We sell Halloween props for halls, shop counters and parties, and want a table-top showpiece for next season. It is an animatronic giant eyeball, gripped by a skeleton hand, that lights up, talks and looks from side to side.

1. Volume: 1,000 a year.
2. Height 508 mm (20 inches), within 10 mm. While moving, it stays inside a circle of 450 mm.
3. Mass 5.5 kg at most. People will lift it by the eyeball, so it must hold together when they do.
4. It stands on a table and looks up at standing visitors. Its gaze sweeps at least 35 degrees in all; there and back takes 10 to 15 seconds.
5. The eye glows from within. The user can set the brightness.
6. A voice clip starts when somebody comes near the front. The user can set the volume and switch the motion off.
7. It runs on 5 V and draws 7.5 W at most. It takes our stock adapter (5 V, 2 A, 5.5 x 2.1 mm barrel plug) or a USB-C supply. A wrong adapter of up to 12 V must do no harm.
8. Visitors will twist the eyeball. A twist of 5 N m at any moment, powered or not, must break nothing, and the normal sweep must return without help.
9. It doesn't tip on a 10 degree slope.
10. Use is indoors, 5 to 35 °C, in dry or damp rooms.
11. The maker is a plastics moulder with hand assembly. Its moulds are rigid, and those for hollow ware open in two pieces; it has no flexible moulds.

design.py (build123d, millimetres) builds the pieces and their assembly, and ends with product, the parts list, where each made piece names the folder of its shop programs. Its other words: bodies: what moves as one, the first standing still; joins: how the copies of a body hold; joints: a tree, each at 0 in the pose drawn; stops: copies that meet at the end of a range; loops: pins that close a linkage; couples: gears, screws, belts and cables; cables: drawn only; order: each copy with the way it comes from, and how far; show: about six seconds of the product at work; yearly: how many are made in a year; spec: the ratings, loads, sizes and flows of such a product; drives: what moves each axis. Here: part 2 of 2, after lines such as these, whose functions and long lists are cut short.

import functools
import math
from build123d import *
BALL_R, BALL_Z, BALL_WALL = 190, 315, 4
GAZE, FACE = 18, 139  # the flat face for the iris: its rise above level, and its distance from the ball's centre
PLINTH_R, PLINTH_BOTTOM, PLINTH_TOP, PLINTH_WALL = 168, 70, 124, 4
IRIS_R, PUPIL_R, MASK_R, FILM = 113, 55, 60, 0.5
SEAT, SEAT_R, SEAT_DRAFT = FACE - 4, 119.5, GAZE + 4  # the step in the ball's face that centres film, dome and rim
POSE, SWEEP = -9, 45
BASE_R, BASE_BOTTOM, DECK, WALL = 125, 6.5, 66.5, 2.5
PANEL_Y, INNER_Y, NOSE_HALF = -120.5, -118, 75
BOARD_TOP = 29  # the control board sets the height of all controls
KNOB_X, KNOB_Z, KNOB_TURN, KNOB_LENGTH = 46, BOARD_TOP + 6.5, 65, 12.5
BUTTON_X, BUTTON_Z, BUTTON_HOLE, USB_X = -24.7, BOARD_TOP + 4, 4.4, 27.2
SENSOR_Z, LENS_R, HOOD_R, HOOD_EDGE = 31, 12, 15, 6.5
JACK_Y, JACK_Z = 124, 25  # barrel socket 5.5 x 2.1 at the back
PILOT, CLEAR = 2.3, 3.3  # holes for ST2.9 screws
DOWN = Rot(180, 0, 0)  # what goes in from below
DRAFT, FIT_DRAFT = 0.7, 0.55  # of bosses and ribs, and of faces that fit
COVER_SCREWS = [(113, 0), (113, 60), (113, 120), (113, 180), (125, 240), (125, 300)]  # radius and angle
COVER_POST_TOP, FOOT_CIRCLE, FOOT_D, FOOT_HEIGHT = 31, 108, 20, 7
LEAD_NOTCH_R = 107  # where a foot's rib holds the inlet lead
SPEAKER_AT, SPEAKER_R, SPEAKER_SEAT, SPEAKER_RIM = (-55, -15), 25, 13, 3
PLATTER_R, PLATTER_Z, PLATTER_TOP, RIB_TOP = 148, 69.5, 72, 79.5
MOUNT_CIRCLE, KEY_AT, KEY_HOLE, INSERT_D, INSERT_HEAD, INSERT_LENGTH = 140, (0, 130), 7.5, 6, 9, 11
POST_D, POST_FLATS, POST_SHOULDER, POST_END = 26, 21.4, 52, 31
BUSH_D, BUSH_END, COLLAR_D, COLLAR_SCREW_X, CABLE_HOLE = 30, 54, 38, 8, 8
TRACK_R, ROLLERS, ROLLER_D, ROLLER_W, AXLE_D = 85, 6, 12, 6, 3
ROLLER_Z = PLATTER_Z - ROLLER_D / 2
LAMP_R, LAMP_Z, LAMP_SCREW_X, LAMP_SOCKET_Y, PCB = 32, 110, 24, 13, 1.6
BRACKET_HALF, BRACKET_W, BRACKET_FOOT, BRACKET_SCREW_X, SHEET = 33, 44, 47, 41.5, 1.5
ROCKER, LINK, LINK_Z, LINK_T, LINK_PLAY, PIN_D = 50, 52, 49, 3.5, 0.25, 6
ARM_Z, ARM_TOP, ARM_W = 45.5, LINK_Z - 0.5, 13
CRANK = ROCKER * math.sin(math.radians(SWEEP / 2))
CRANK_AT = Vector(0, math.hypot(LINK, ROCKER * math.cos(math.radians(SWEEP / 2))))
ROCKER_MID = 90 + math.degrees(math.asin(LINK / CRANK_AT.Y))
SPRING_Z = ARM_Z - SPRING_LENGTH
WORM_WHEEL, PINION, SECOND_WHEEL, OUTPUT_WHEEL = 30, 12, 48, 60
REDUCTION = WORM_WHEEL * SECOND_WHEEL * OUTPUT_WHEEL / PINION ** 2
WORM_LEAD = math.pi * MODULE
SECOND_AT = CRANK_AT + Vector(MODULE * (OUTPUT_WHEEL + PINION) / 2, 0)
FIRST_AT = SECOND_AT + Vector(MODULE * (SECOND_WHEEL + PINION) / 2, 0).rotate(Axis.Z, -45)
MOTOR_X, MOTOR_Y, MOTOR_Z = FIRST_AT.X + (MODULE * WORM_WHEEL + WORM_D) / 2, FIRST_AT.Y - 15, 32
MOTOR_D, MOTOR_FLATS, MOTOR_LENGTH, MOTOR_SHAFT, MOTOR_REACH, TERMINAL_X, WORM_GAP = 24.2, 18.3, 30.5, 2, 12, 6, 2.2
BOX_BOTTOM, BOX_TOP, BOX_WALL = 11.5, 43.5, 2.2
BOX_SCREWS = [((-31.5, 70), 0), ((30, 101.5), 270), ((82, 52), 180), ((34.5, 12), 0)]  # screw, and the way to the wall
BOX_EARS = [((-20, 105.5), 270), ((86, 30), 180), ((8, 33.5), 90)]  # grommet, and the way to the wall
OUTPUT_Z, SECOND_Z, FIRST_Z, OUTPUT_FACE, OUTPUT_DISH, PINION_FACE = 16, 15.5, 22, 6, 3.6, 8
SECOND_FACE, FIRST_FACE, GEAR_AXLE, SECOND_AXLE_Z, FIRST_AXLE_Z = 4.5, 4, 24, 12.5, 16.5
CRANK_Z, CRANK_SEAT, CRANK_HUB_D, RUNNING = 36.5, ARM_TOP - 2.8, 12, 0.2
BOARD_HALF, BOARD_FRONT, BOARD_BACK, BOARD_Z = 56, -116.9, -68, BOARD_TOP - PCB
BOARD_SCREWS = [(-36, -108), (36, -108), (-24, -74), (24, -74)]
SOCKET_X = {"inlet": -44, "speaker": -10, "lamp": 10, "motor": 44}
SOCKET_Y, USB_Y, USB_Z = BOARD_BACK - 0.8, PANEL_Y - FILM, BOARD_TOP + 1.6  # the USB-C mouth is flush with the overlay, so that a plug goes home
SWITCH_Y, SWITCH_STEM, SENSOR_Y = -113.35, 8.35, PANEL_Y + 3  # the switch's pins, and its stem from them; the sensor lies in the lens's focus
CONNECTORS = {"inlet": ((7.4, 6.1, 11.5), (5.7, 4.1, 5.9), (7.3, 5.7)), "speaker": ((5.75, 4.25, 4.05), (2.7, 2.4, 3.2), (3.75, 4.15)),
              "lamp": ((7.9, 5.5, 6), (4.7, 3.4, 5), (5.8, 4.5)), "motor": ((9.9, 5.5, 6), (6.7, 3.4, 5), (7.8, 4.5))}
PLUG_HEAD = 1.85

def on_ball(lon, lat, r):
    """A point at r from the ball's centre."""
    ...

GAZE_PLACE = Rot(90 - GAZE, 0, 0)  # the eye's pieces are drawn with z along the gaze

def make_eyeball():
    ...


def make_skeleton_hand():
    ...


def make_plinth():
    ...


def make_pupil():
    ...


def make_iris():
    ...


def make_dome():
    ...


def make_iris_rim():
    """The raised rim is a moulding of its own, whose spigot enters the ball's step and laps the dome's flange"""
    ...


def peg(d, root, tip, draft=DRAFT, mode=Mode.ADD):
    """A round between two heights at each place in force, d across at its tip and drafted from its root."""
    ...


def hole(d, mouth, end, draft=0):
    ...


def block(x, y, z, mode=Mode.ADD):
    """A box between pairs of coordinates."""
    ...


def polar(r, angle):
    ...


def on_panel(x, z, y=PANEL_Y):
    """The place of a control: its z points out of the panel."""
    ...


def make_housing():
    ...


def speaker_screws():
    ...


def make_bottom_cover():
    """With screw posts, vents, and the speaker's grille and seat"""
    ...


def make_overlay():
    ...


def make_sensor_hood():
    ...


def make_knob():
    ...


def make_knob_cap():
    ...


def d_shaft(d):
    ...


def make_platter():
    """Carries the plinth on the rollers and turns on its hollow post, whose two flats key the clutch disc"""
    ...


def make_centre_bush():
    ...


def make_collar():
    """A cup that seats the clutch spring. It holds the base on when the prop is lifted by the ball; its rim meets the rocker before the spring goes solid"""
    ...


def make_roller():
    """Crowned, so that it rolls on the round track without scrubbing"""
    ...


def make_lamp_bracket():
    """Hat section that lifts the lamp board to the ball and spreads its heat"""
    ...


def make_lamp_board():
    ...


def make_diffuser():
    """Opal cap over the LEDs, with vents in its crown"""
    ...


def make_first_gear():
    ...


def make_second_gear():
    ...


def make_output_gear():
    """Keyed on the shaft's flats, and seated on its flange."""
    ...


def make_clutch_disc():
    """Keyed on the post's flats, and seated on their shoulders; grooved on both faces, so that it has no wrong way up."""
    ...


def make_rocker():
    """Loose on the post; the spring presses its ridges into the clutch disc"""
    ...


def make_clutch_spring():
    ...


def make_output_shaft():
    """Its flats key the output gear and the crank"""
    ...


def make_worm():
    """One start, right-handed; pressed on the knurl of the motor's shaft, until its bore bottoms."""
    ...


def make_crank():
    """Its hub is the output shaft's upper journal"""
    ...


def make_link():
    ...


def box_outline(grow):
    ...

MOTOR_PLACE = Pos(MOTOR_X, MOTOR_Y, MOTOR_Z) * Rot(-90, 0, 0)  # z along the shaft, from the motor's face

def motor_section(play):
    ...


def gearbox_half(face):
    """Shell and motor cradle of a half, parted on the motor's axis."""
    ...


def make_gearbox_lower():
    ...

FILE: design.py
def make_gearbox_upper():
    with BuildPart() as upper:
        add(gearbox_half(BOX_TOP))
        with BuildSketch(Plane.XY.offset(MOTOR_Z)):  # lip
            add(box_outline(1))
            add(box_outline(0), mode=Mode.SUBTRACT)
            with Locations((MOTOR_X - TERMINAL_X, 0)):
                Rectangle(7, 10, mode=Mode.SUBTRACT)
        extrude(amount=-1.5)
        for ears, width, length, bore in ((BOX_EARS, 13, 8.4, 8), (BOX_SCREWS, 6.6, 4.4, CLEAR)):
            with Locations(*(Pos(*at) * Rot(0, 0, way) for at, way in ears)):
                peg(width, MOTOR_Z, MOTOR_Z + 2, 0)
                block((0, length), (-width / 2, width / 2), (MOTOR_Z, MOTOR_Z + 2))
                hole(bore, MOTOR_Z, MOTOR_Z + 2)
        with Locations(CRANK_AT):
            peg(CRANK_HUB_D + 4, BOX_TOP - 1, BOX_TOP - 5)
            hole(CRANK_HUB_D + 0.15, BOX_TOP, BOX_TOP - 5, FIT_DRAFT)
            with PolarLocations(13, 3, 90, 270):  # keep the output gear down, and so the shaft in its journal
                peg(3, BOX_TOP - 1, OUTPUT_Z + OUTPUT_FACE + 0.4)
        for at, z, seat in ((SECOND_AT, SECOND_Z + SECOND_FACE, SECOND_AXLE_Z), (FIRST_AT, FIRST_Z + FIRST_FACE, FIRST_AXLE_Z)):
            with Locations(at):
                peg(6.4, BOX_TOP - 1, z + PINION_FACE + 0.4)
                hole(AXLE_D + 0.02, z + PINION_FACE, seat + GEAR_AXLE + 0.8, FIT_DRAFT)
        with Locations(SECOND_AT):
            hole(3.4, BOX_TOP, SECOND_AXLE_Z + GEAR_AXLE + 2.3, 2)
    return upper.part


def board_outline():
    """Corners of the control board: a notch for the sensor, and a tongue that carries the USB-C socket into the panel."""
    return [(-BOARD_HALF, BOARD_BACK), (-BOARD_HALF, BOARD_FRONT), (-6, BOARD_FRONT), (-6, SENSOR_Y + 6), (6, SENSOR_Y + 6), (6, BOARD_FRONT),
            (USB_X - 5.7, BOARD_FRONT), (USB_X - 5.7, PANEL_Y + 0.3), (USB_X + 5.7, PANEL_Y + 0.3), (USB_X + 5.7, BOARD_FRONT), (BOARD_HALF, BOARD_FRONT), (BOARD_HALF, BOARD_BACK)]


def make_control_board():
    with BuildPart() as board:
        with BuildSketch() as outline:
            Polygon(*board_outline(), align=None)
            fillet(outline.vertices(), 0.8)
            with Locations(*BOARD_SCREWS):
                Circle(1.75, mode=Mode.SUBTRACT)
        extrude(amount=PCB)
    return board.part


# ---- Bought parts


def pan_screw(d, length, head, height, flange=0):
    with BuildPart() as screw:
        peg(head, 0, height, 0)
        fillet(screw.edges().sort_by(Axis.Z)[-1], height / 2)
        peg(d, 0, -length, 0)
        if flange:
            peg(flange, 0, 0.7, 0)
        with PolarLocations(0, 2, 0, 180):
            block((-0.27 * head, 0.27 * head), (-0.35, 0.35), (height / 2, height), Mode.SUBTRACT)
    return screw.part


def ring(outside, bore, height):
    with BuildPart() as part:
        peg(outside, 0, height, 0)
        hole(bore, 0, height)
    return part.part


def make_nut(d, flats, height):
    with BuildPart() as nut:
        with BuildSketch():
            RegularPolygon(flats / 2, 6, major_radius=False)
            Circle(d / 2, mode=Mode.SUBTRACT)
        extrude(amount=height)
    return nut.part


def make_insert():
    """Countersunk blind rivet nut as set: it has bulged behind the wall."""
    head = (INSERT_HEAD - INSERT_D) / 2
    with BuildPart() as insert:
        peg(INSERT_D, 0, -INSERT_LENGTH, 0)
        peg(INSERT_D, 0, -head, 45)
        peg(8.5, -PLINTH_WALL, -PLINTH_WALL - 1.2, 0)
        hole(4, 0, -INSERT_LENGTH)
        hole(4.8, 0, -PLINTH_WALL - 1.2)
    return insert.part


def make_axle(length):
    with BuildPart() as axle:
        peg(AXLE_D, 0, length, 0)
        chamfer(axle.edges().filter_by(GeomType.CIRCLE), 0.3)
    return axle.part


def make_foot():
    with BuildPart() as foot:
        Cone(0.42 * FOOT_D, FOOT_D / 2, FOOT_HEIGHT, align=(Align.CENTER, Align.CENTER, Align.MAX))
    return foot.part


def make_grommet():
    with BuildPart() as grommet:
        peg(8, 0, 6, 0)
        with Locations((0, 0, 0), (0, 0, 4)):
            peg(11, 0, 2, 0)
        hole(6, 0, 6)
    return grommet.part


def make_motor():
    with BuildPart() as motor:
        extrude(motor_section(0), amount=-MOTOR_LENGTH)
        peg(6.15, 0, 1.6, 0)
        peg(8, 0, -MOTOR_LENGTH - 2, 0)
        hole(MOTOR_SHAFT + 0.06, 1.6, -MOTOR_LENGTH - 2)
        with GridLocations(2 * TERMINAL_X, 0, 2, 1):  # terminals
            block((-0.2, 0.2), (-1, 1), (-MOTOR_LENGTH - 2.3, -MOTOR_LENGTH))
    return motor.part


def make_motor_shaft():
    """Its rear end stands proud of the end cap, and rests on the anvil while the worm is pressed on."""
    with BuildPart() as shaft:
        peg(MOTOR_SHAFT, -MOTOR_LENGTH - 2.4, MOTOR_REACH, 0)
        chamfer(shaft.edges().sort_by(Axis.Z)[-1], 0.2)
        peg(MOTOR_SHAFT + 0.03, 4, 10.5, 0)  # straight knurl, at its mean diameter
    return shaft.part


def make_speaker():
    with BuildPart() as speaker:
        with BuildSketch(Plane.XZ):
            Polygon((0, 4), (7, 6), (SPEAKER_R - 4, 1), (SPEAKER_R - 3, 0), (SPEAKER_R, 0), (SPEAKER_R, SPEAKER_RIM), (SPEAKER_R - 3, SPEAKER_RIM), (14, 9), (14, 17), (0, 17), align=None)
        revolve(axis=Axis.Z)
        block((-5, 5), (-20, -15), (5, 8))  # terminal strip
    return speaker.part


def make_potentiometer():
    with BuildPart() as pot:
        block((-4.75, 4.75), (BOARD_TOP - KNOB_Z, 4.8), (-7, 0))
        peg(7, 0, 7, 0)
        hole(6.06, 7, -3)
    return pot.part


def make_potentiometer_shaft():
    with BuildPart() as shaft:
        peg(6, -3, 7.5, 0)
        extrude(d_shaft(6), amount=15)
        chamfer(shaft.faces().sort_by(Axis.Z)[-1].edges(), 0.4)
    return shaft.part


def make_switch():
    """Its pins stand in y = 0 at z = 0."""
    with BuildPart() as switch:
        block((-3.6, 3.6), (0, 7.4), (-0.95, 2.6))
        with Locations((0, BUTTON_Z - BOARD_TOP)):
            hole(3.6, 2.6, 0.6)
    return switch.part


def make_switch_stem():
    """The long stem reaches through the panel, and is the motor button."""
    with BuildPart() as stem:
        with Locations((0, BUTTON_Z - BOARD_TOP)):
            peg(3.5, 0.85, SWITCH_STEM, 0)
        fillet(stem.edges().sort_by(Axis.Z)[-1], 0.4)
    return stem.part


def make_usb_socket():
    """USB Type-C receptacle: the shell's mouth is 8.34 x 2.56."""
    with BuildPart() as socket:
        with BuildSketch():
            RectangleRounded(8.94, 3.2, 1.4)
        extrude(amount=-6.8)
        with BuildSketch():
            RectangleRounded(8.34, 2.56, 1.1)
            Rectangle(6.7, 0.7, mode=Mode.SUBTRACT)
        extrude(amount=-6.2, mode=Mode.SUBTRACT)
    return socket.part


def make_sensor():
    """TO-5 can, looking along z; its three legs are bent down to the board."""
    with BuildPart() as sensor:
        peg(8.2, 0, -4.5, 0)
        peg(9.2, -4.2, -4.5, 0)
        block((-2, 2), (-1.5, 1.5), (-0.2, 0), Mode.SUBTRACT)
        with GridLocations(2.54, 0, 3, 1):
            block((-0.25, 0.25), (-0.25, 0.25), (-9.25, -4.5))
            block((-0.25, 0.25), (BOARD_TOP - SENSOR_Z, 0), (-9.25, -8.75))
    return sensor.part


def make_lens():
    """Fresnel dome; z = 0 is the panel's face."""
    back = PANEL_Y - INNER_Y - 0.05
    with BuildPart() as lens:
        with BuildSketch(Plane.XZ):
            with Locations((0, -FILM)):
                Circle(LENS_R)
                Circle(LENS_R - 1, mode=Mode.SUBTRACT)
                Rectangle(LENS_R, LENS_R, align=(Align.MIN, Align.MIN), mode=Mode.INTERSECT)
            Polygon((LENS_R - 1, -FILM), (LENS_R - 1, back - 1), (LENS_R + 1.5, back - 1), (LENS_R + 1.5, back), (LENS_R, back), (LENS_R, -FILM), align=None)
        revolve(axis=Axis.Z)
        for tilt, count, start in ((0, 1, 0), (29, 6, 0), (51, 6, 30), (58, 6, 0)):  # honeycomb of facets
            with Locations(*(Pos(0, 0, -FILM) * Rot(0, 0, start + 360 / count * k) * Rot(0, tilt, 0) for k in range(count))):
                hole(8, LENS_R - 0.45, LENS_R + 1)
    return lens.part


def plug_nose(kind, grip=0):
    (_, height, _), (width, thick, length), _ = CONNECTORS[kind]
    with BuildPart() as nose:
        with BuildSketch():
            with Locations((0, height / 2)):
                Rectangle(width + grip, thick + grip)
            with Locations((0, (height + thick) / 2)):  # key
                Rectangle(1, 1)
        extrude(amount=-length)
    return nose.part


def make_lead_socket(kind="lamp"):
    """Side entry: its mouth at z = 0 looks along z, and it stands on y = 0."""
    width, height, depth = CONNECTORS[kind][0]
    with BuildPart() as socket:
        block((-width / 2, width / 2), (0, height), (-depth, 0))
        add(plug_nose(kind), mode=Mode.SUBTRACT)
    return socket.part


def make_lead_plug(kind="lamp"):
    (_, height, _), _, (width, thick) = CONNECTORS[kind]
    with BuildPart() as plug:
        add(plug_nose(kind, 0.04))
        block((-width / 2, width / 2), ((height - thick) / 2, (height + thick) / 2), (0, PLUG_HEAD))
    return plug.part


def make_jack():
    with BuildPart() as jack:
        peg(10, 0, 2, 0)
        peg(8, 0, -8, 0)
        peg(6.5, -8, -13, 0)
        hole(5.5, 2, -9)
    return jack.part


def make_supply_plug():
    with BuildPart() as plug:
        peg(5.5, 2, -7.5, 0)
        hole(2.1, -7.5, 1)
        peg(9, 2, 20, 1.5)
        peg(5, 20, 30, 5)
    return plug.part


def make_adapter():
    """Lies on its side; its cable leaves along +x."""
    with BuildPart() as adapter:
        block((-62, 0), (-18, 18), (0, 27))
        fillet(adapter.edges(), 3)
        with Locations(Pos(0, 0, 13.5) * Rot(0, 90, 0)):
            peg(5, 0, 12, 6)
        with Locations((-45, 0, 13.5)), GridLocations(12.7, 0, 2, 1):  # NEMA 1-15 blades
            block((-0.75, 0.75), (18, 34), (-3.2, 3.2))
    return adapter.part


# ---- The mechanism as it stands


def heading(vector):
    return math.degrees(math.atan2(vector.Y, vector.X))


def in_mesh(at, teeth, angle, mate_at, mate_teeth):
    """The angle of the mate at which its teeth fall into the gaps of a gear."""
    line = heading(mate_at - at)
    return line + 180 + (teeth * (line - angle) - 180) / mate_teeth


ROCKER_PIN = polar(ROCKER, ROCKER_MID + POSE)
SPAN = (ROCKER_PIN - CRANK_AT).length
CRANK_ANGLE = heading(ROCKER_PIN - CRANK_AT) + math.degrees(math.acos((CRANK ** 2 + SPAN ** 2 - LINK ** 2) / (2 * CRANK * SPAN)))
CRANK_PIN = CRANK_AT + polar(CRANK, CRANK_ANGLE)
SECOND_ANGLE = in_mesh(CRANK_AT, OUTPUT_WHEEL, CRANK_ANGLE, SECOND_AT, PINION)
FIRST_ANGLE = in_mesh(SECOND_AT, SECOND_WHEEL, SECOND_ANGLE, FIRST_AT, PINION)
WORM_ANGLE = -360 * (FIRST_AT.Y - MOTOR_Y - WORM_GAP) / WORM_LEAD - WORM_WHEEL * FIRST_ANGLE

TURN = Rot(0, 0, POSE)
CENTRE = TURN * Pos(0, 0, BALL_Z)
EYE = CENTRE * GAZE_PLACE
OUTPUT = Pos(CRANK_AT) * Rot(0, 0, CRANK_ANGLE)
KNOBS = [on_panel(x, KNOB_Z, INNER_Y) for x in (-KNOB_X, KNOB_X)]
KNOB_SEAT = Rot(0, 0, KNOB_TURN) * Pos(0, 0, INNER_Y - PANEL_Y + 1)
ROLLER_PLACES = [Rot(0, 0, 360 / ROLLERS * k) * Pos(TRACK_R, 0, ROLLER_Z) * Rot(0, 90, 0) for k in range(ROLLERS)]
SOCKETS = {kind: Pos(x, SOCKET_Y, BOARD_TOP) * Rot(90, 180, 0) for kind, x in SOCKET_X.items()}
LAMP_SOCKETS = [SOCKETS["lamp"], TURN * on_panel(0, LAMP_Z + PCB, LAMP_SOCKET_Y)]
JACK_PLACE = Pos(0, JACK_Y, JACK_Z) * Rot(-90, 0, 0)
ADAPTER_AT = Vector(-20, 170)

if __name__ == "__main__":
    screw, washer_screw = pan_screw(2.9, 9.5, 5.5, 2.4), pan_screw(2.9, 6.5, 5.5, 2.6, 9)
    mount_screw, insert, roller, roller_axle, gear_axle = pan_screw(4, 16, 8, 3.1), make_insert(), make_roller(), make_axle(16), make_axle(GEAR_AXLE)
    knob, cap, pot, pot_shaft, pot_nut = make_knob(), make_knob_cap(), make_potentiometer(), make_potentiometer_shaft(), make_nut(7, 10, 1.8)
    foot, grommet, socket, plug, wave_washer = make_foot(), make_grommet(), make_lead_socket(), make_lead_plug(), ring(9, 4.3, 0.5)
    mounts = [TURN * Pos(polar(MOUNT_CIRCLE, 90 * k)) for k in range(4)]
    assembly = Compound(children=[
        Location() * make_housing(),  # Housing-1
        Location() * make_bottom_cover(),  # Bottom cover-1
        *[Pos(polar(*place)) * Pos(0, 0, COVER_POST_TOP - WALL) * DOWN * screw for place in COVER_SCREWS],  # Cover screw
        *[Pos(polar(FOOT_CIRCLE, 45 + 90 * k)) * Pos(0, 0, FOOT_HEIGHT) * foot for k in range(4)],  # Foot
        Pos(*SPEAKER_AT, SPEAKER_SEAT) * make_speaker(),  # Speaker-1
        *[Pos(at) * Pos(0, 0, SPEAKER_SEAT + SPEAKER_RIM) * washer_screw for at in speaker_screws()],  # Speaker screw
        on_panel(0, 0) * make_overlay(),  # Overlay-1
        on_panel(0, SENSOR_Z) * make_lens(),  # Sensor lens-1
        on_panel(0, SENSOR_Z, PANEL_Y + FILM) * make_sensor_hood(),  # Sensor hood-1
        *[place * KNOB_SEAT * knob for place in KNOBS],  # Knob
        *[place * KNOB_SEAT * cap for place in KNOBS],  # Knob cap
        Pos(0, 0, BOARD_Z) * make_control_board(),  # Control board-1
        *[Pos(x, y, BOARD_Z) * DOWN * screw for x, y in BOARD_SCREWS],  # Board screw
        *[place * pot for place in KNOBS],  # Potentiometer
        *[place * Rot(0, 0, KNOB_TURN) * pot_shaft for place in KNOBS],  # Potentiometer shaft
        *[place * Pos(0, 0, INNER_Y - PANEL_Y) * pot_nut for place in KNOBS],  # Potentiometer nut
        on_panel(BUTTON_X, BOARD_TOP, SWITCH_Y) * make_switch(),  # Switch-1
        on_panel(BUTTON_X, BOARD_TOP, SWITCH_Y) * make_switch_stem(),  # Switch stem-1
        on_panel(USB_X, USB_Z, USB_Y) * make_usb_socket(),  # USB socket-1
        on_panel(0, SENSOR_Z, SENSOR_Y) * make_sensor(),  # Motion sensor-1
        *[place * socket for place in LAMP_SOCKETS],  # Lead socket
        *[place * plug for place in LAMP_SOCKETS],  # Lead plug
        SOCKETS["inlet"] * make_lead_socket("inlet"),  # Inlet socket-1
        SOCKETS["inlet"] * make_lead_plug("inlet"),  # Inlet plug-1
        SOCKETS["speaker"] * make_lead_socket("speaker"),  # Speaker socket-1
        SOCKETS["speaker"] * make_lead_plug("speaker"),  # Speaker plug-1
        SOCKETS["motor"] * make_lead_socket("motor"),  # Motor socket-1
        SOCKETS["motor"] * make_lead_plug("motor"),  # Motor plug-1
        JACK_PLACE * make_jack(),  # Supply jack-1
        JACK_PLACE * Pos(0, 0, -WALL - 4.25) * make_nut(8, 13, 4),  # Jack nut-1
        JACK_PLACE * make_supply_plug(),  # Supply plug-1
        Pos(ADAPTER_AT) * make_adapter(),  # Adapter-1
        Location() * make_gearbox_lower(),  # Gearbox lower-1
        Location() * make_gearbox_upper(),  # Gearbox upper-1
        *[Pos(*at, MOTOR_Z + 2) * screw for at, _ in BOX_SCREWS],  # Gearbox screw
        *[Pos(*at, MOTOR_Z - 2) * grommet for at, _ in BOX_EARS],  # Grommet
        *[Pos(*at, MOTOR_Z - 2) * DOWN * washer_screw for at, _ in BOX_EARS],  # Mount screw
        MOTOR_PLACE * make_motor(),  # Motor-1
        MOTOR_PLACE * make_motor_shaft(),  # Motor shaft-1
        MOTOR_PLACE * Pos(0, 0, WORM_GAP) * Rot(0, 0, WORM_ANGLE) * make_worm(),  # Worm-1
        *[Pos(at) * Pos(0, 0, z) * gear_axle for at, z in ((FIRST_AT, FIRST_AXLE_Z), (SECOND_AT, SECOND_AXLE_Z))],  # Gear axle
        Pos(FIRST_AT) * Pos(0, 0, FIRST_Z) * Rot(0, 0, FIRST_ANGLE) * make_first_gear(),  # First gear-1
        Pos(SECOND_AT) * Pos(0, 0, SECOND_Z) * Rot(0, 0, SECOND_ANGLE) * make_second_gear(),  # Second gear-1
        OUTPUT * Pos(0, 0, OUTPUT_Z) * make_output_gear(),  # Output gear-1
        OUTPUT * make_output_shaft(),  # Output shaft-1
        OUTPUT * make_crank(),  # Crank-1
        OUTPUT * Pos(0, 0, CRANK_SEAT) * pan_screw(3, 8, 5.6, 2.4),  # Crank screw-1
        Pos(CRANK_PIN) * Pos(0, 0, LINK_Z) * Rot(0, 0, heading(ROCKER_PIN - CRANK_PIN)) * make_link(),  # Link-1
        Pos(CRANK_PIN) * Pos(0, 0, LINK_Z + LINK_T + LINK_PLAY) * washer_screw,  # Link screw-1
        Pos(ROCKER_PIN) * Pos(0, 0, LINK_Z + LINK_T + LINK_PLAY) * washer_screw,  # Pin screw-1
        TURN * make_rocker(),  # Rocker-1
        TURN * Pos(0, 0, ARM_TOP) * make_clutch_disc(),  # Clutch disc-1
        Pos(0, 0, SPRING_Z) * make_clutch_spring(),  # Clutch spring-1
        Location() * make_centre_bush(),  # Centre bush-1
        *[place * roller for place in ROLLER_PLACES],  # Roller
        *[place * Pos(0, 0, -8) * roller_axle for place in ROLLER_PLACES],  # Roller axle
        TURN * make_platter(),  # Platter-1
        TURN * make_collar(),  # Collar-1
        Pos(0, 0, POST_SHOULDER) * ring(COLLAR_D, POST_D + 0.5, 1),  # Thrust washer-1
        *[TURN * Pos(side * COLLAR_SCREW_X, 0, POST_END - 2.5) * DOWN * screw for side in (-1, 1)],  # Collar screw
        TURN * make_lamp_bracket(),  # Lamp bracket-1
        *[TURN * Pos(side * BRACKET_SCREW_X, 0, RIB_TOP + SHEET) * screw for side in (-1, 1)],  # Bracket screw
        TURN * Pos(0, 0, LAMP_Z) * make_lamp_board(),  # Lamp board-1
        TURN * Pos(0, 0, LAMP_Z + PCB) * make_diffuser(),  # Diffuser-1
        *[TURN * Pos(side * LAMP_SCREW_X, 0, LAMP_Z - SHEET) * DOWN * screw for side in (-1, 1)],  # Lamp screw
        TURN * make_plinth(),  # Plinth-1
        *[place * Pos(0, 0, PLATTER_TOP) * DOWN * insert for place in mounts],  # Insert
        *[place * Pos(0, 0, PLATTER_Z) * DOWN * wave_washer for place in mounts],  # Wave washer
        *[place * Pos(0, 0, PLATTER_Z - 0.5) * DOWN * mount_screw for place in mounts],  # Plinth screw
        CENTRE * make_skeleton_hand(),  # Skeleton hand-1
        CENTRE * make_eyeball(),  # Eyeball-1
        EYE * Pos(0, 0, SEAT - FILM) * make_pupil(),  # Pupil-1
        EYE * Pos(0, 0, SEAT) * make_iris(),  # Iris-1
        EYE * Pos(0, 0, SEAT + FILM) * make_dome(),  # Dome-1
        EYE * Pos(0, 0, FACE) * make_iris_rim(),  # Iris rim-1
    ])


def copies(name, count):
    return [f"{name}-{k + 1}" for k in range(count)]


def made(folder, material, finish):
    return {"folder": folder, "material": material, "finish": finish}


def bought(name, material, finish, grams, **more):
    return {"bought": name, "material": material, "finish": finish, "grams": grams, **more}


def thread(male, d, pitch, start, end):
    return [{"male": male, "d": d, "pitch": pitch, "from": [0, 0, start], "to": [0, 0, end]}]


def point(at, z):
    return [at.X, at.Y, z]


def hinge(name, on, at, axis, **more):
    return {"name": name, "type": "hinge", "on": on, "moves": name, "at": list(at), "axis": list(axis), **more}


def put(names, way, travel):
    return {"put": [names] if isinstance(names, str) else names, "from": list(way), "travel": travel}


def lead(d, *points):
    return {"d": d, "finish": "black rubber", "through": [[body, list(at), list(way)] for body, at, way in points]}


UP, BELOW, FRONT, BACK, LEFT, RIGHT = (0, 0, 1), (0, 0, -1), (0, -1, 0), (0, 1, 0), (-1, 0, 0), (1, 0, 0)
GAZE_WAY = tuple(on_ball(POSE, GAZE, 1))
EYE_FRONT = on_ball(POSE, 0, 1)
PLUG_AT = {kind: (x, SOCKET_Y + PLUG_HEAD, BOARD_TOP + CONNECTORS[kind][0][1] / 2) for kind, x in SOCKET_X.items()}
LEAD_Z = PLUG_AT["lamp"][2]
SPEAKER_WAY = [((SPEAKER_AT[0] + 5, SPEAKER_AT[1] - 18.5, SPEAKER_SEAT + 7), (1, -0.3, 0.2)), ((-22, -30, 17), (1, 1, -0.2)), ((-14, 8, 14), BACK),
               ((-23, 24, 21), (-1, 0, 0.8)), ((-31, 5, LEAD_Z), FRONT), ((-25, -25, LEAD_Z), (0.4, -1, 0)), (PLUG_AT["speaker"], FRONT)]
BOARD_SOCKETS = ["Inlet socket-1", "Speaker socket-1", "Lead socket-1", "Motor socket-1"]
TAPPING = {"bought": "TAPPING 2.9x9.5"}
WASHER_HEAD = bought("washer-head tapping screw ST2.9 x 6.5, flange 9", "mild steel S235", "zinc steel", 0.9, threads=thread(True, 2.9, -1.1, 0, -6.5))
MOTOR = "brushed DC motor, size 280, knurled 2 mm through shaft, 5 V 1.5 W, 3000 rpm, 2.5 mNm, with 100 nF suppressor"
POTENTIOMETER = "rotary potentiometer RK097 10k, 300 degrees, flatted 6 mm shaft"
SWITCH = "tact switch PTS645VL83, right angle, 8.35 stem, 12 V 50 mA"

product = {
    "name": "Prop",
    "yearly": 1000,
    "pieces": {
        "Eyeball": made("ball", "PA6", "#f6f2ee plastic"),
        "Skeleton hand": made("hand", "PVC", "#2f6fbe plastic"),
        "Plinth": made("plinth", "PA6", "#e2dcd8 plastic"),
        "Pupil": made("pupil", "PC", "#1e1b1b plastic"),
        "Iris": made("iris", "PC", "#3f9fc6 plastic"),
        "Dome": made("dome", "PETG", "clear"),
        "Iris rim": made("iris_rim", "ABS", "#d40a1e plastic"),
        "Housing": made("housing", "ABS", "black plastic"),
        "Bottom cover": made("bottom_cover", "ABS", "black plastic"),
        "Overlay": made("overlay", "PC", "#8c929c plastic"),
        "Sensor hood": made("sensor_hood", "ABS", "#666a73 plastic"),
        "Knob": made("knob", "ABS", "#3a3b40 plastic"),
        "Knob cap": made("knob_cap", "ABS", "#dcdcdc plastic"),
        "Control board": made("control_board", "FR4", "green plastic"),  # its firmware and voice clip are loaded at the test pads, and are no part of this design
        "Gearbox lower": made("gearbox_lower", "PA6", "#d8d5c8 plastic"),
        "Gearbox upper": made("gearbox_upper", "PA6", "#d8d5c8 plastic"),
        "Worm": made("worm", "brass C360", "brass"),
        "First gear": made("first_gear", "acetal (POM)", "white plastic"),
        "Second gear": made("second_gear", "acetal (POM)", "white plastic"),
        "Output gear": made("output_gear", "acetal (POM)", "white plastic"),
        "Output shaft": made("output_shaft", "free-cutting steel 11SMnPb30", "steel"),
        "Rocker": made("rocker", "acetal (POM)", "white plastic"),
        "Clutch disc": made("clutch_disc", "PA6", "#ece4cc plastic"),
        "Clutch spring": made("clutch_spring", "spring steel", "steel"),
        "Crank": made("crank", "acetal (POM)", "white plastic"),
        "Link": made("link", "PA6", "#ece4cc plastic"),
        "Centre bush": made("centre_bush", "acetal (POM)", "white plastic"),
        "Roller": made("roller", "acetal (POM)", "white plastic"),
        "Platter": made("platter", "ABS", "white plastic"),
        "Collar": made("collar", "PA6", "#ece4cc plastic"),
        "Lamp bracket": made("lamp_bracket", "aluminium 5052-H32", "aluminium"),
        "Lamp board": made("lamp_board", "FR4", "white plastic"),
        "Diffuser": made("diffuser", "PC", "#f8f8ff plastic"),
        **{name + " screw": TAPPING for name in ("Cover", "Board", "Gearbox", "Collar", "Bracket", "Lamp")},
        **{name + " screw": WASHER_HEAD for name in ("Speaker", "Mount", "Link", "Pin")},
        "Crank screw": {"bought": "ISO7045 M3x8"},  # bought with a patch of thread lock
        "Plinth screw": {"bought": "ISO7045 M4x16"},
        "Wave washer": {"bought": "DIN137 M4"},

        "Insert": bought("countersunk knurled blind rivet nut M4, grip 3 to 5, for a 6 hole", "aluminium 5052-H32", "aluminium", 0.6, set=True,
                         threads=thread(False, 4, 0.7, -PLINTH_WALL - 1.2, -INSERT_LENGTH)),
        "Roller axle": {"bought": "ISO2338 3x16"},
        "Gear axle": {"bought": "ISO2338 3x24"},
        "Foot": {"bought": "FOOT 20x7"},
        "Supply jack": {"bought": "JACK 5.5x2.1"},
        "Jack nut": {"bought": "ISO4035 M8x1"},
        "Thrust washer": bought("nylon shim washer 26.5 x 38 x 1", "PA6", "white plastic", 0.7),
        "Grommet": bought("rubber grommet 6 x 8 x 2", "rubber", "black rubber", 0.4),
        "Motor": bought(MOTOR, "steel DC01", "zinc steel", 37),
        "Motor shaft": bought(MOTOR, "stainless steel 420", "steel", 1),
        "Speaker": bought("loudspeaker 50 mm, 8 ohm 2 W", "steel DC01", "zinc steel", 38),
        "Potentiometer": bought(POTENTIOMETER, "zinc", "#3c8a5a plastic", 3, threads=thread(True, 7, 0.75, 0, 7)),
        "Potentiometer shaft": bought(POTENTIOMETER, "aluminium 6061-T6", "aluminium", 1.3),
        "Potentiometer nut": bought("panel nut M7 x 0.75", "mild steel S235", "zinc steel", 0.7, threads=thread(False, 7, 0.75, 0, 1.8)),
        "Switch": bought(SWITCH, "PA6", "black plastic", 0.4),
        "Switch stem": bought(SWITCH, "PA6", "black plastic", 0.1),
        "USB socket": bought("USB-C receptacle USB4125, 5 V 3 A", "stainless steel 304", "steel", 0.6),
        "Motion sensor": bought("digital PIR sensor AS312, TO-5, 3.3 V", "steel DC01", "steel", 1),
        "Sensor lens": bought("PIR Fresnel dome lens 24 mm, focal length 15", "HDPE", "#9a9da6 plastic", 0.8),
        "Lead socket": bought("JST S2B-PH-SM4-TB socket, 2 A", "PA6", "#ece4cc plastic", 0.3),
        "Lead plug": bought("JST PHR-2 plug, 2 A", "PA6", "white plastic", 0.2),
        "Inlet socket": bought("JST S2B-XH-A socket, 3 A", "PA6", "white plastic", 0.4),
        "Inlet plug": bought("JST XHP-2 plug, 3 A", "PA6", "white plastic", 0.3),
        "Speaker socket": bought("JST SM02B-GHS-TB socket, 1 A", "PA6", "#ece4cc plastic", 0.1),
        "Speaker plug": bought("JST GHR-02V-S plug, 1 A", "PA6", "white plastic", 0.1),
        "Motor socket": bought("JST S3B-PH-SM4-TB socket, 2 A", "PA6", "#ece4cc plastic", 0.4),
        "Motor plug": bought("JST PHR-3 plug, 2 A", "PA6", "white plastic", 0.2),
        "Supply plug": bought("barrel plug 5.5 x 2.1 on the adapter's 2.74 m cable", "PVC", "black plastic", 6),
        "Adapter": bought("certified wall adapter, output 5 V 2 A", "PC", "black plastic", 70),
    },
    "bodies": {
        "base": ["Housing-1"],
        # The thrust washer floats on the post between clutch disc and bush. The rocker turns with the platter only while the clutch holds;
        # overloaded, it sinks by the detents' height and slips, and it falls in again during the next sweep
        "swivel": ["Platter-1", "Collar-1", "Thrust washer-1", *copies("Collar screw", 2), "Clutch disc-1", "Clutch spring-1", "Rocker-1", "Pin screw-1",
                   "Lamp bracket-1", *copies("Bracket screw", 2), "Lamp board-1",
                   "Lead socket-2", "Lead plug-2", "Diffuser-1", *copies("Lamp screw", 2), "Plinth-1", *copies("Insert", 4), *copies("Wave washer", 4), *copies("Plinth screw", 4),
                   "Skeleton hand-1", "Eyeball-1", "Pupil-1", "Iris-1", "Dome-1", "Iris rim-1"],
        "crank": ["Output shaft-1", "Output gear-1", "Crank-1", "Crank screw-1", "Link screw-1"],
        "link": ["Link-1"],
        "second gear": ["Second gear-1"],
        "first gear": ["First gear-1"],
        "rotor": ["Motor shaft-1", "Worm-1"],
        **{f"roller {k + 1}": [name] for k, name in enumerate(copies("Roller", ROLLERS))},
        "light knob": ["Potentiometer shaft-1", "Knob-1", "Knob cap-1"],
        "volume knob": ["Potentiometer shaft-2", "Knob-2", "Knob cap-2"],
        "button": ["Switch stem-1"],
    },
    "joins": [
        # The sculpture is bonded with clear, elastic MS polymer, which fills the gaps that the mouldings' scatter leaves.
        *[[a, b, "glue"] for a, b in (("Eyeball-1", "Plinth-1"), ("Skeleton hand-1", "Plinth-1"), ("Eyeball-1", "Skeleton hand-1"), ("Pupil-1", "Eyeball-1"), ("Iris-1", "Eyeball-1"),
                                      ("Dome-1", "Iris-1"), ("Iris rim-1", "Eyeball-1"))],
        *[[a, b, "glue"] for a, b in (("Overlay-1", "Housing-1"), ("Sensor hood-1", "Housing-1"), ("Knob cap-1", "Knob-1"), ("Knob cap-2", "Knob-2"))],
        *[[name, "Bottom cover-1", "glue"] for name in copies("Foot", 4)],
        *[[name, "Plinth-1", "stake"] for name in copies("Insert", 4)],
        *[[name, "Housing-1", "snap"] for name in copies("Roller axle", ROLLERS)],
        ["Sensor lens-1", "Housing-1", "press"],
        *[[name, "Gearbox lower-1", "press"] for name in copies("Gear axle", 2)],  # a light push fit; the upper half's blind seats keep them in
        *[[f"Knob-{k}", f"Potentiometer shaft-{k}", "press"] for k in (1, 2)],
        *[[name.replace("socket", "plug"), name, "press"] for name in (*BOARD_SOCKETS, "Lead socket-2")],  # held by their friction latches, and pulled out by hand
        ["Supply plug-1", "Supply jack-1", "press"],  # held by the jack's spring contact, and pulled out by hand
        ["Centre bush-1", "Housing-1", "press"],  # a light taper fit; its flange and the platter keep it in
        ["Worm-1", "Motor shaft-1", "press"],
        *[[name, "Control board-1", "solder"] for name in (*copies("Potentiometer", 2), *BOARD_SOCKETS, "Switch-1", "USB socket-1", "Motion sensor-1")],
        ["Lead socket-2", "Lamp board-1", "solder"],
    ],
    "joints": [
        hinge("swivel", "base", (0, 0, PLATTER_Z), UP, range=[-SWEEP / 2 - POSE, SWEEP / 2 - POSE]),  # the crank's dead centres end this range
        hinge("crank", "base", point(CRANK_AT, LINK_Z), UP),
        hinge("link", "crank", point(CRANK_PIN, LINK_Z), UP),
        hinge("second gear", "base", point(SECOND_AT, SECOND_Z + PINION_FACE), UP),
        hinge("first gear", "base", point(FIRST_AT, FIRST_Z + PINION_FACE), UP),
        hinge("rotor", "base", (MOTOR_X, MOTOR_Y, MOTOR_Z), BACK),
        *[hinge(f"roller {k + 1}", "base", place.position, polar(1, 360 / ROLLERS * k)) for k, place in enumerate(ROLLER_PLACES)],
        *[hinge(name, "base", place.position, FRONT, range=[-150 - KNOB_TURN, 150 - KNOB_TURN], holds_by=[f"Potentiometer shaft-{k}", f"Potentiometer-{k}"])
          for k, name, place in zip((1, 2), ("light knob", "volume knob"), KNOBS)],
        # The switch's own spring returns the button.
        {"name": "button", "type": "slide", "on": "base", "moves": "button", "at": [BUTTON_X, PANEL_Y, BUTTON_Z], "axis": list(BACK), "range": [0, 0.25]},
    ],
    "stops": [{"joint": "button", "at": 0.25, "between": ["Switch stem-1", "Switch-1"]}],
    "loops": [{"between": ["link", "swivel"], "at": point(ROCKER_PIN, LINK_Z), "axis": list(UP)}],
    "couples": [
        {"follows": "first gear", "drive": "rotor", "ratio": -1 / WORM_WHEEL, "between": ["First gear-1", "Worm-1"]},
        {"follows": "second gear", "drive": "first gear", "ratio": -PINION / SECOND_WHEEL, "between": ["Second gear-1", "First gear-1"]},
        {"follows": "crank", "drive": "second gear", "ratio": -PINION / OUTPUT_WHEEL, "between": ["Output gear-1", "Second gear-1"]},
    ],
    # 2.5 mN m at 3000 rpm, times 600 and 0.3, gives the crank 0.45 N m at 5 rpm; the swivel gets twice that or more. The driver's 0.37 A limits the peak, and the clutch guards the teeth.
    "drives": [{"joint": "rotor", "by": ["Motor-1", "Motor shaft-1"], "rated": 0.0025, "peak": 0.0031, "speed": 18000}],
    # Rails: 5 V 2 A from the adapter at the rear jack, or from the USB-C socket, each through its own diode; then the guard switch Q3, which starts softly
    # and stays off above 5.5 V. On a weak USB source, which it reads on the CC lines, the controller dims the lamp and rests the motor. 3.3 V 30 mA from U4.
    # Inlet lead: jack to J1, 1.5 A. Motor lead: J4, ramped up by Q2, 0.3 A (held to 0.37 A when stalled), fused by F2. Speaker lead: J2, from the amplifier U3, 0.4 A.
    # Lamp lead: J3, dimmed by Q1, 0.7 A, fused by F1, up the hollow post with a slack loop. Sensor, knobs and motor button sit on the board. Leads are twin 24 AWG; the speaker has two wires of 26.
    "cables": [
        lead(2.4, ("base", (0, JACK_Y - 13, JACK_Z), FRONT), ("base", (-10, 102.5, 22), LEFT), ("base", (-40, 94, 16), (-1, -0.6, -0.1)),
             ("base", point(polar(LEAD_NOTCH_R, 135), 12), (-1, -1, 0)), ("base", (-96, 20, 12), FRONT), ("base", (-88, -35, 20), (0.4, -1, 0.4)), ("base", (-58, -45, LEAD_Z), RIGHT),
             ("base", PLUG_AT["inlet"], FRONT)),
        *[lead(1, *(("base", Vector(at) + Vector(0.6, 0, 0.5) * side, way) for at, way in SPEAKER_WAY)) for side in (-1, 1)],
        lead(2.4, ("base", (MOTOR_X - TERMINAL_X, MOTOR_Y - MOTOR_LENGTH - 2.3, MOTOR_Z), FRONT), ("base", (MOTOR_X - TERMINAL_X, -8, MOTOR_Z), FRONT), ("base", PLUG_AT["motor"], FRONT)),
        lead(2.4, ("base", PLUG_AT["lamp"], BACK), ("base", (24, -38, 20), (0, 1, -0.4)), ("base", (10, -10, 13.5), (-0.7, 0.7, 0)), ("base", (0, 0, POST_END - 5), UP),
             ("swivel", (0, 0, POST_END + 16), UP), ("swivel", (0, 0, LAMP_Z - 4), UP),
             ("swivel", point(EYE_FRONT * (PLUG_HEAD - LAMP_SOCKET_Y), LAMP_Z + PCB + LEAD_Z - BOARD_TOP), EYE_FRONT * -1)),
        lead(3.2, ("base", (0, JACK_Y + 30, JACK_Z), BACK), ("base", (40, 205, 3), (1, 0.4, -0.1)), ("base", (150, 215, 1.6), RIGHT), ("base", (185, 190, 1.6), FRONT),
             ("base", (140, 170, 1.6), LEFT), ("base", (ADAPTER_AT.X + 12, ADAPTER_AT.Y, 13.5), LEFT)),
    ],
    "order": [
        {"put": ["Housing-1"]},
        put("Centre bush-1", UP, 20),
        *[step for k in range(1, ROLLERS + 1) for step in (
            {"group": f"roller {k}", "steps": [{"put": [f"Roller-{k}"]}, put(f"Roller axle-{k}", polar(1, 360 / ROLLERS * (k - 1)), 20)]}, put(f"@roller {k}", UP, 15))],
        put("Supply jack-1", BACK, 20),
        {"put": ["Jack nut-1"], "path": [[0, -12, 0], [0, 0, -40]]},
        {"put": ["Sensor lens-1"], "path": [[0, 20, 0], [0, 0, -50]]},
        {"group": "board", "steps": [{"put": ["Control board-1"]}, *[put([f"Potentiometer-{k}", f"Potentiometer shaft-{k}"], UP, 15) for k in (1, 2)],
                                     put(["Switch-1", "Switch stem-1"], UP, 15), put(["USB socket-1", "Motion sensor-1", *BOARD_SOCKETS], UP, 15)]},
        {"put": ["@board"], "path": [[0, 16, 0], [0, 0, -45]]},
        put(copies("Potentiometer nut", 2), FRONT, 20),
        put(copies("Board screw", 4), BELOW, 35),
        {"group": "platter", "steps": [
            {"put": ["Platter-1"]},
            {"group": "lamp", "steps": [{"put": ["Lamp board-1"]}, put("Lead socket-2", UP, 10), put("Lead plug-2", EYE_FRONT, 8), put("Lamp bracket-1", BELOW, 10),
                                        put("Diffuser-1", UP, 15), put(copies("Lamp screw", 2), BELOW, 35)]},
            put("@lamp", UP, 20), put(copies("Bracket screw", 2), UP, 60)]},
        put("@platter", UP, 45),
        put("Thrust washer-1", BELOW, 50), put("Clutch disc-1", BELOW, 50),  # from here on the base lies upside down, with the platter in a nest
        {"group": "gearbox", "steps": [  # teeth, detents and pivots are greased as they go in
            {"put": ["Gearbox lower-1"]}, put(copies("Gear axle", 2), UP, 25), put("Output shaft-1", UP, 25), put("Output gear-1", UP, 30),
            put("Second gear-1", UP, 30), put("First gear-1", UP, 25),
            {"group": "motor", "steps": [{"put": ["Motor-1", "Motor shaft-1"]}, put("Worm-1", BACK, 15)]}, put("@motor", UP, 25),
            put("Gearbox upper-1", UP, 25), put(copies("Gearbox screw", 4), UP, 25), put(copies("Grommet", 3), UP, 10), put("Crank-1", UP, 15), put("Crank screw-1", UP, 15),
            {"group": "linkage", "steps": [{"put": ["Rocker-1"]}, put("Link-1", UP, 10), put("Pin screw-1", UP, 10)]}, put("@linkage", UP, 10), put("Link screw-1", UP, 10)]},
        put("@gearbox", BELOW, 55),  # the post leads the rocker's eye home
        put(copies("Mount screw", 3), BELOW, 35),
        put("Clutch spring-1", BELOW, 45), put("Collar-1", BELOW, 30), put(copies("Collar screw", 2), BELOW, 35),
        {"put": [name.replace("socket", "plug") for name in BOARD_SOCKETS], "path": [[0, 10, 0], [0, 0, -35]]},
        {"group": "cover", "steps": [{"put": ["Bottom cover-1"]}, put("Speaker-1", UP, 15), put(copies("Speaker screw", 3), UP, 20), put(copies("Foot", 4), BELOW, 10)]},
        put("@cover", BELOW, 30),
        put(copies("Cover screw", 6), BELOW, 40),
        put("Overlay-1", FRONT, 20), put("Sensor hood-1", FRONT, 20), put(copies("Knob", 2), FRONT, 20), put(copies("Knob cap", 2), FRONT, 15),
        {"group": "sculpture", "steps": [
            {"put": ["Plinth-1"]}, put(copies("Insert", 4), BELOW, 15),
            {"group": "ball in hand", "steps": [{"put": ["Eyeball-1"]}, put("Skeleton hand-1", BELOW, 210)]}, put("@ball in hand", UP, 30),
            *[put(name, GAZE_WAY, 20) for name in ("Pupil-1", "Iris-1", "Dome-1")], put("Iris rim-1", GAZE_WAY, 45)]},
        put("@sculpture", UP, 70),
        put(copies("Wave washer", 4), BELOW, 15), put(copies("Plinth screw", 4), BELOW, 20),
        put("Supply plug-1", BACK, 15),
        put("Adapter-1", BACK, 30),
    ],
    "show": [{"move": {"button": 0.25}, "seconds": 0.2}, {"move": {"button": 0, "light knob": 60, "volume knob": -60}, "seconds": 0.6}, {"light": True, "seconds": 0.4},
             {"move": {"rotor": -360 * REDUCTION}, "seconds": 6, "steady": True}],
    "spec": {"size": [None, None, 508], "grams": 5000, "volts": 5, "watts": 7.5,
             "work": [{"drive": "rotor", "by": "motor", "out": "crank", "travel": 360 / REDUCTION, "newtons": 300, "rated": 2.5}]},
}
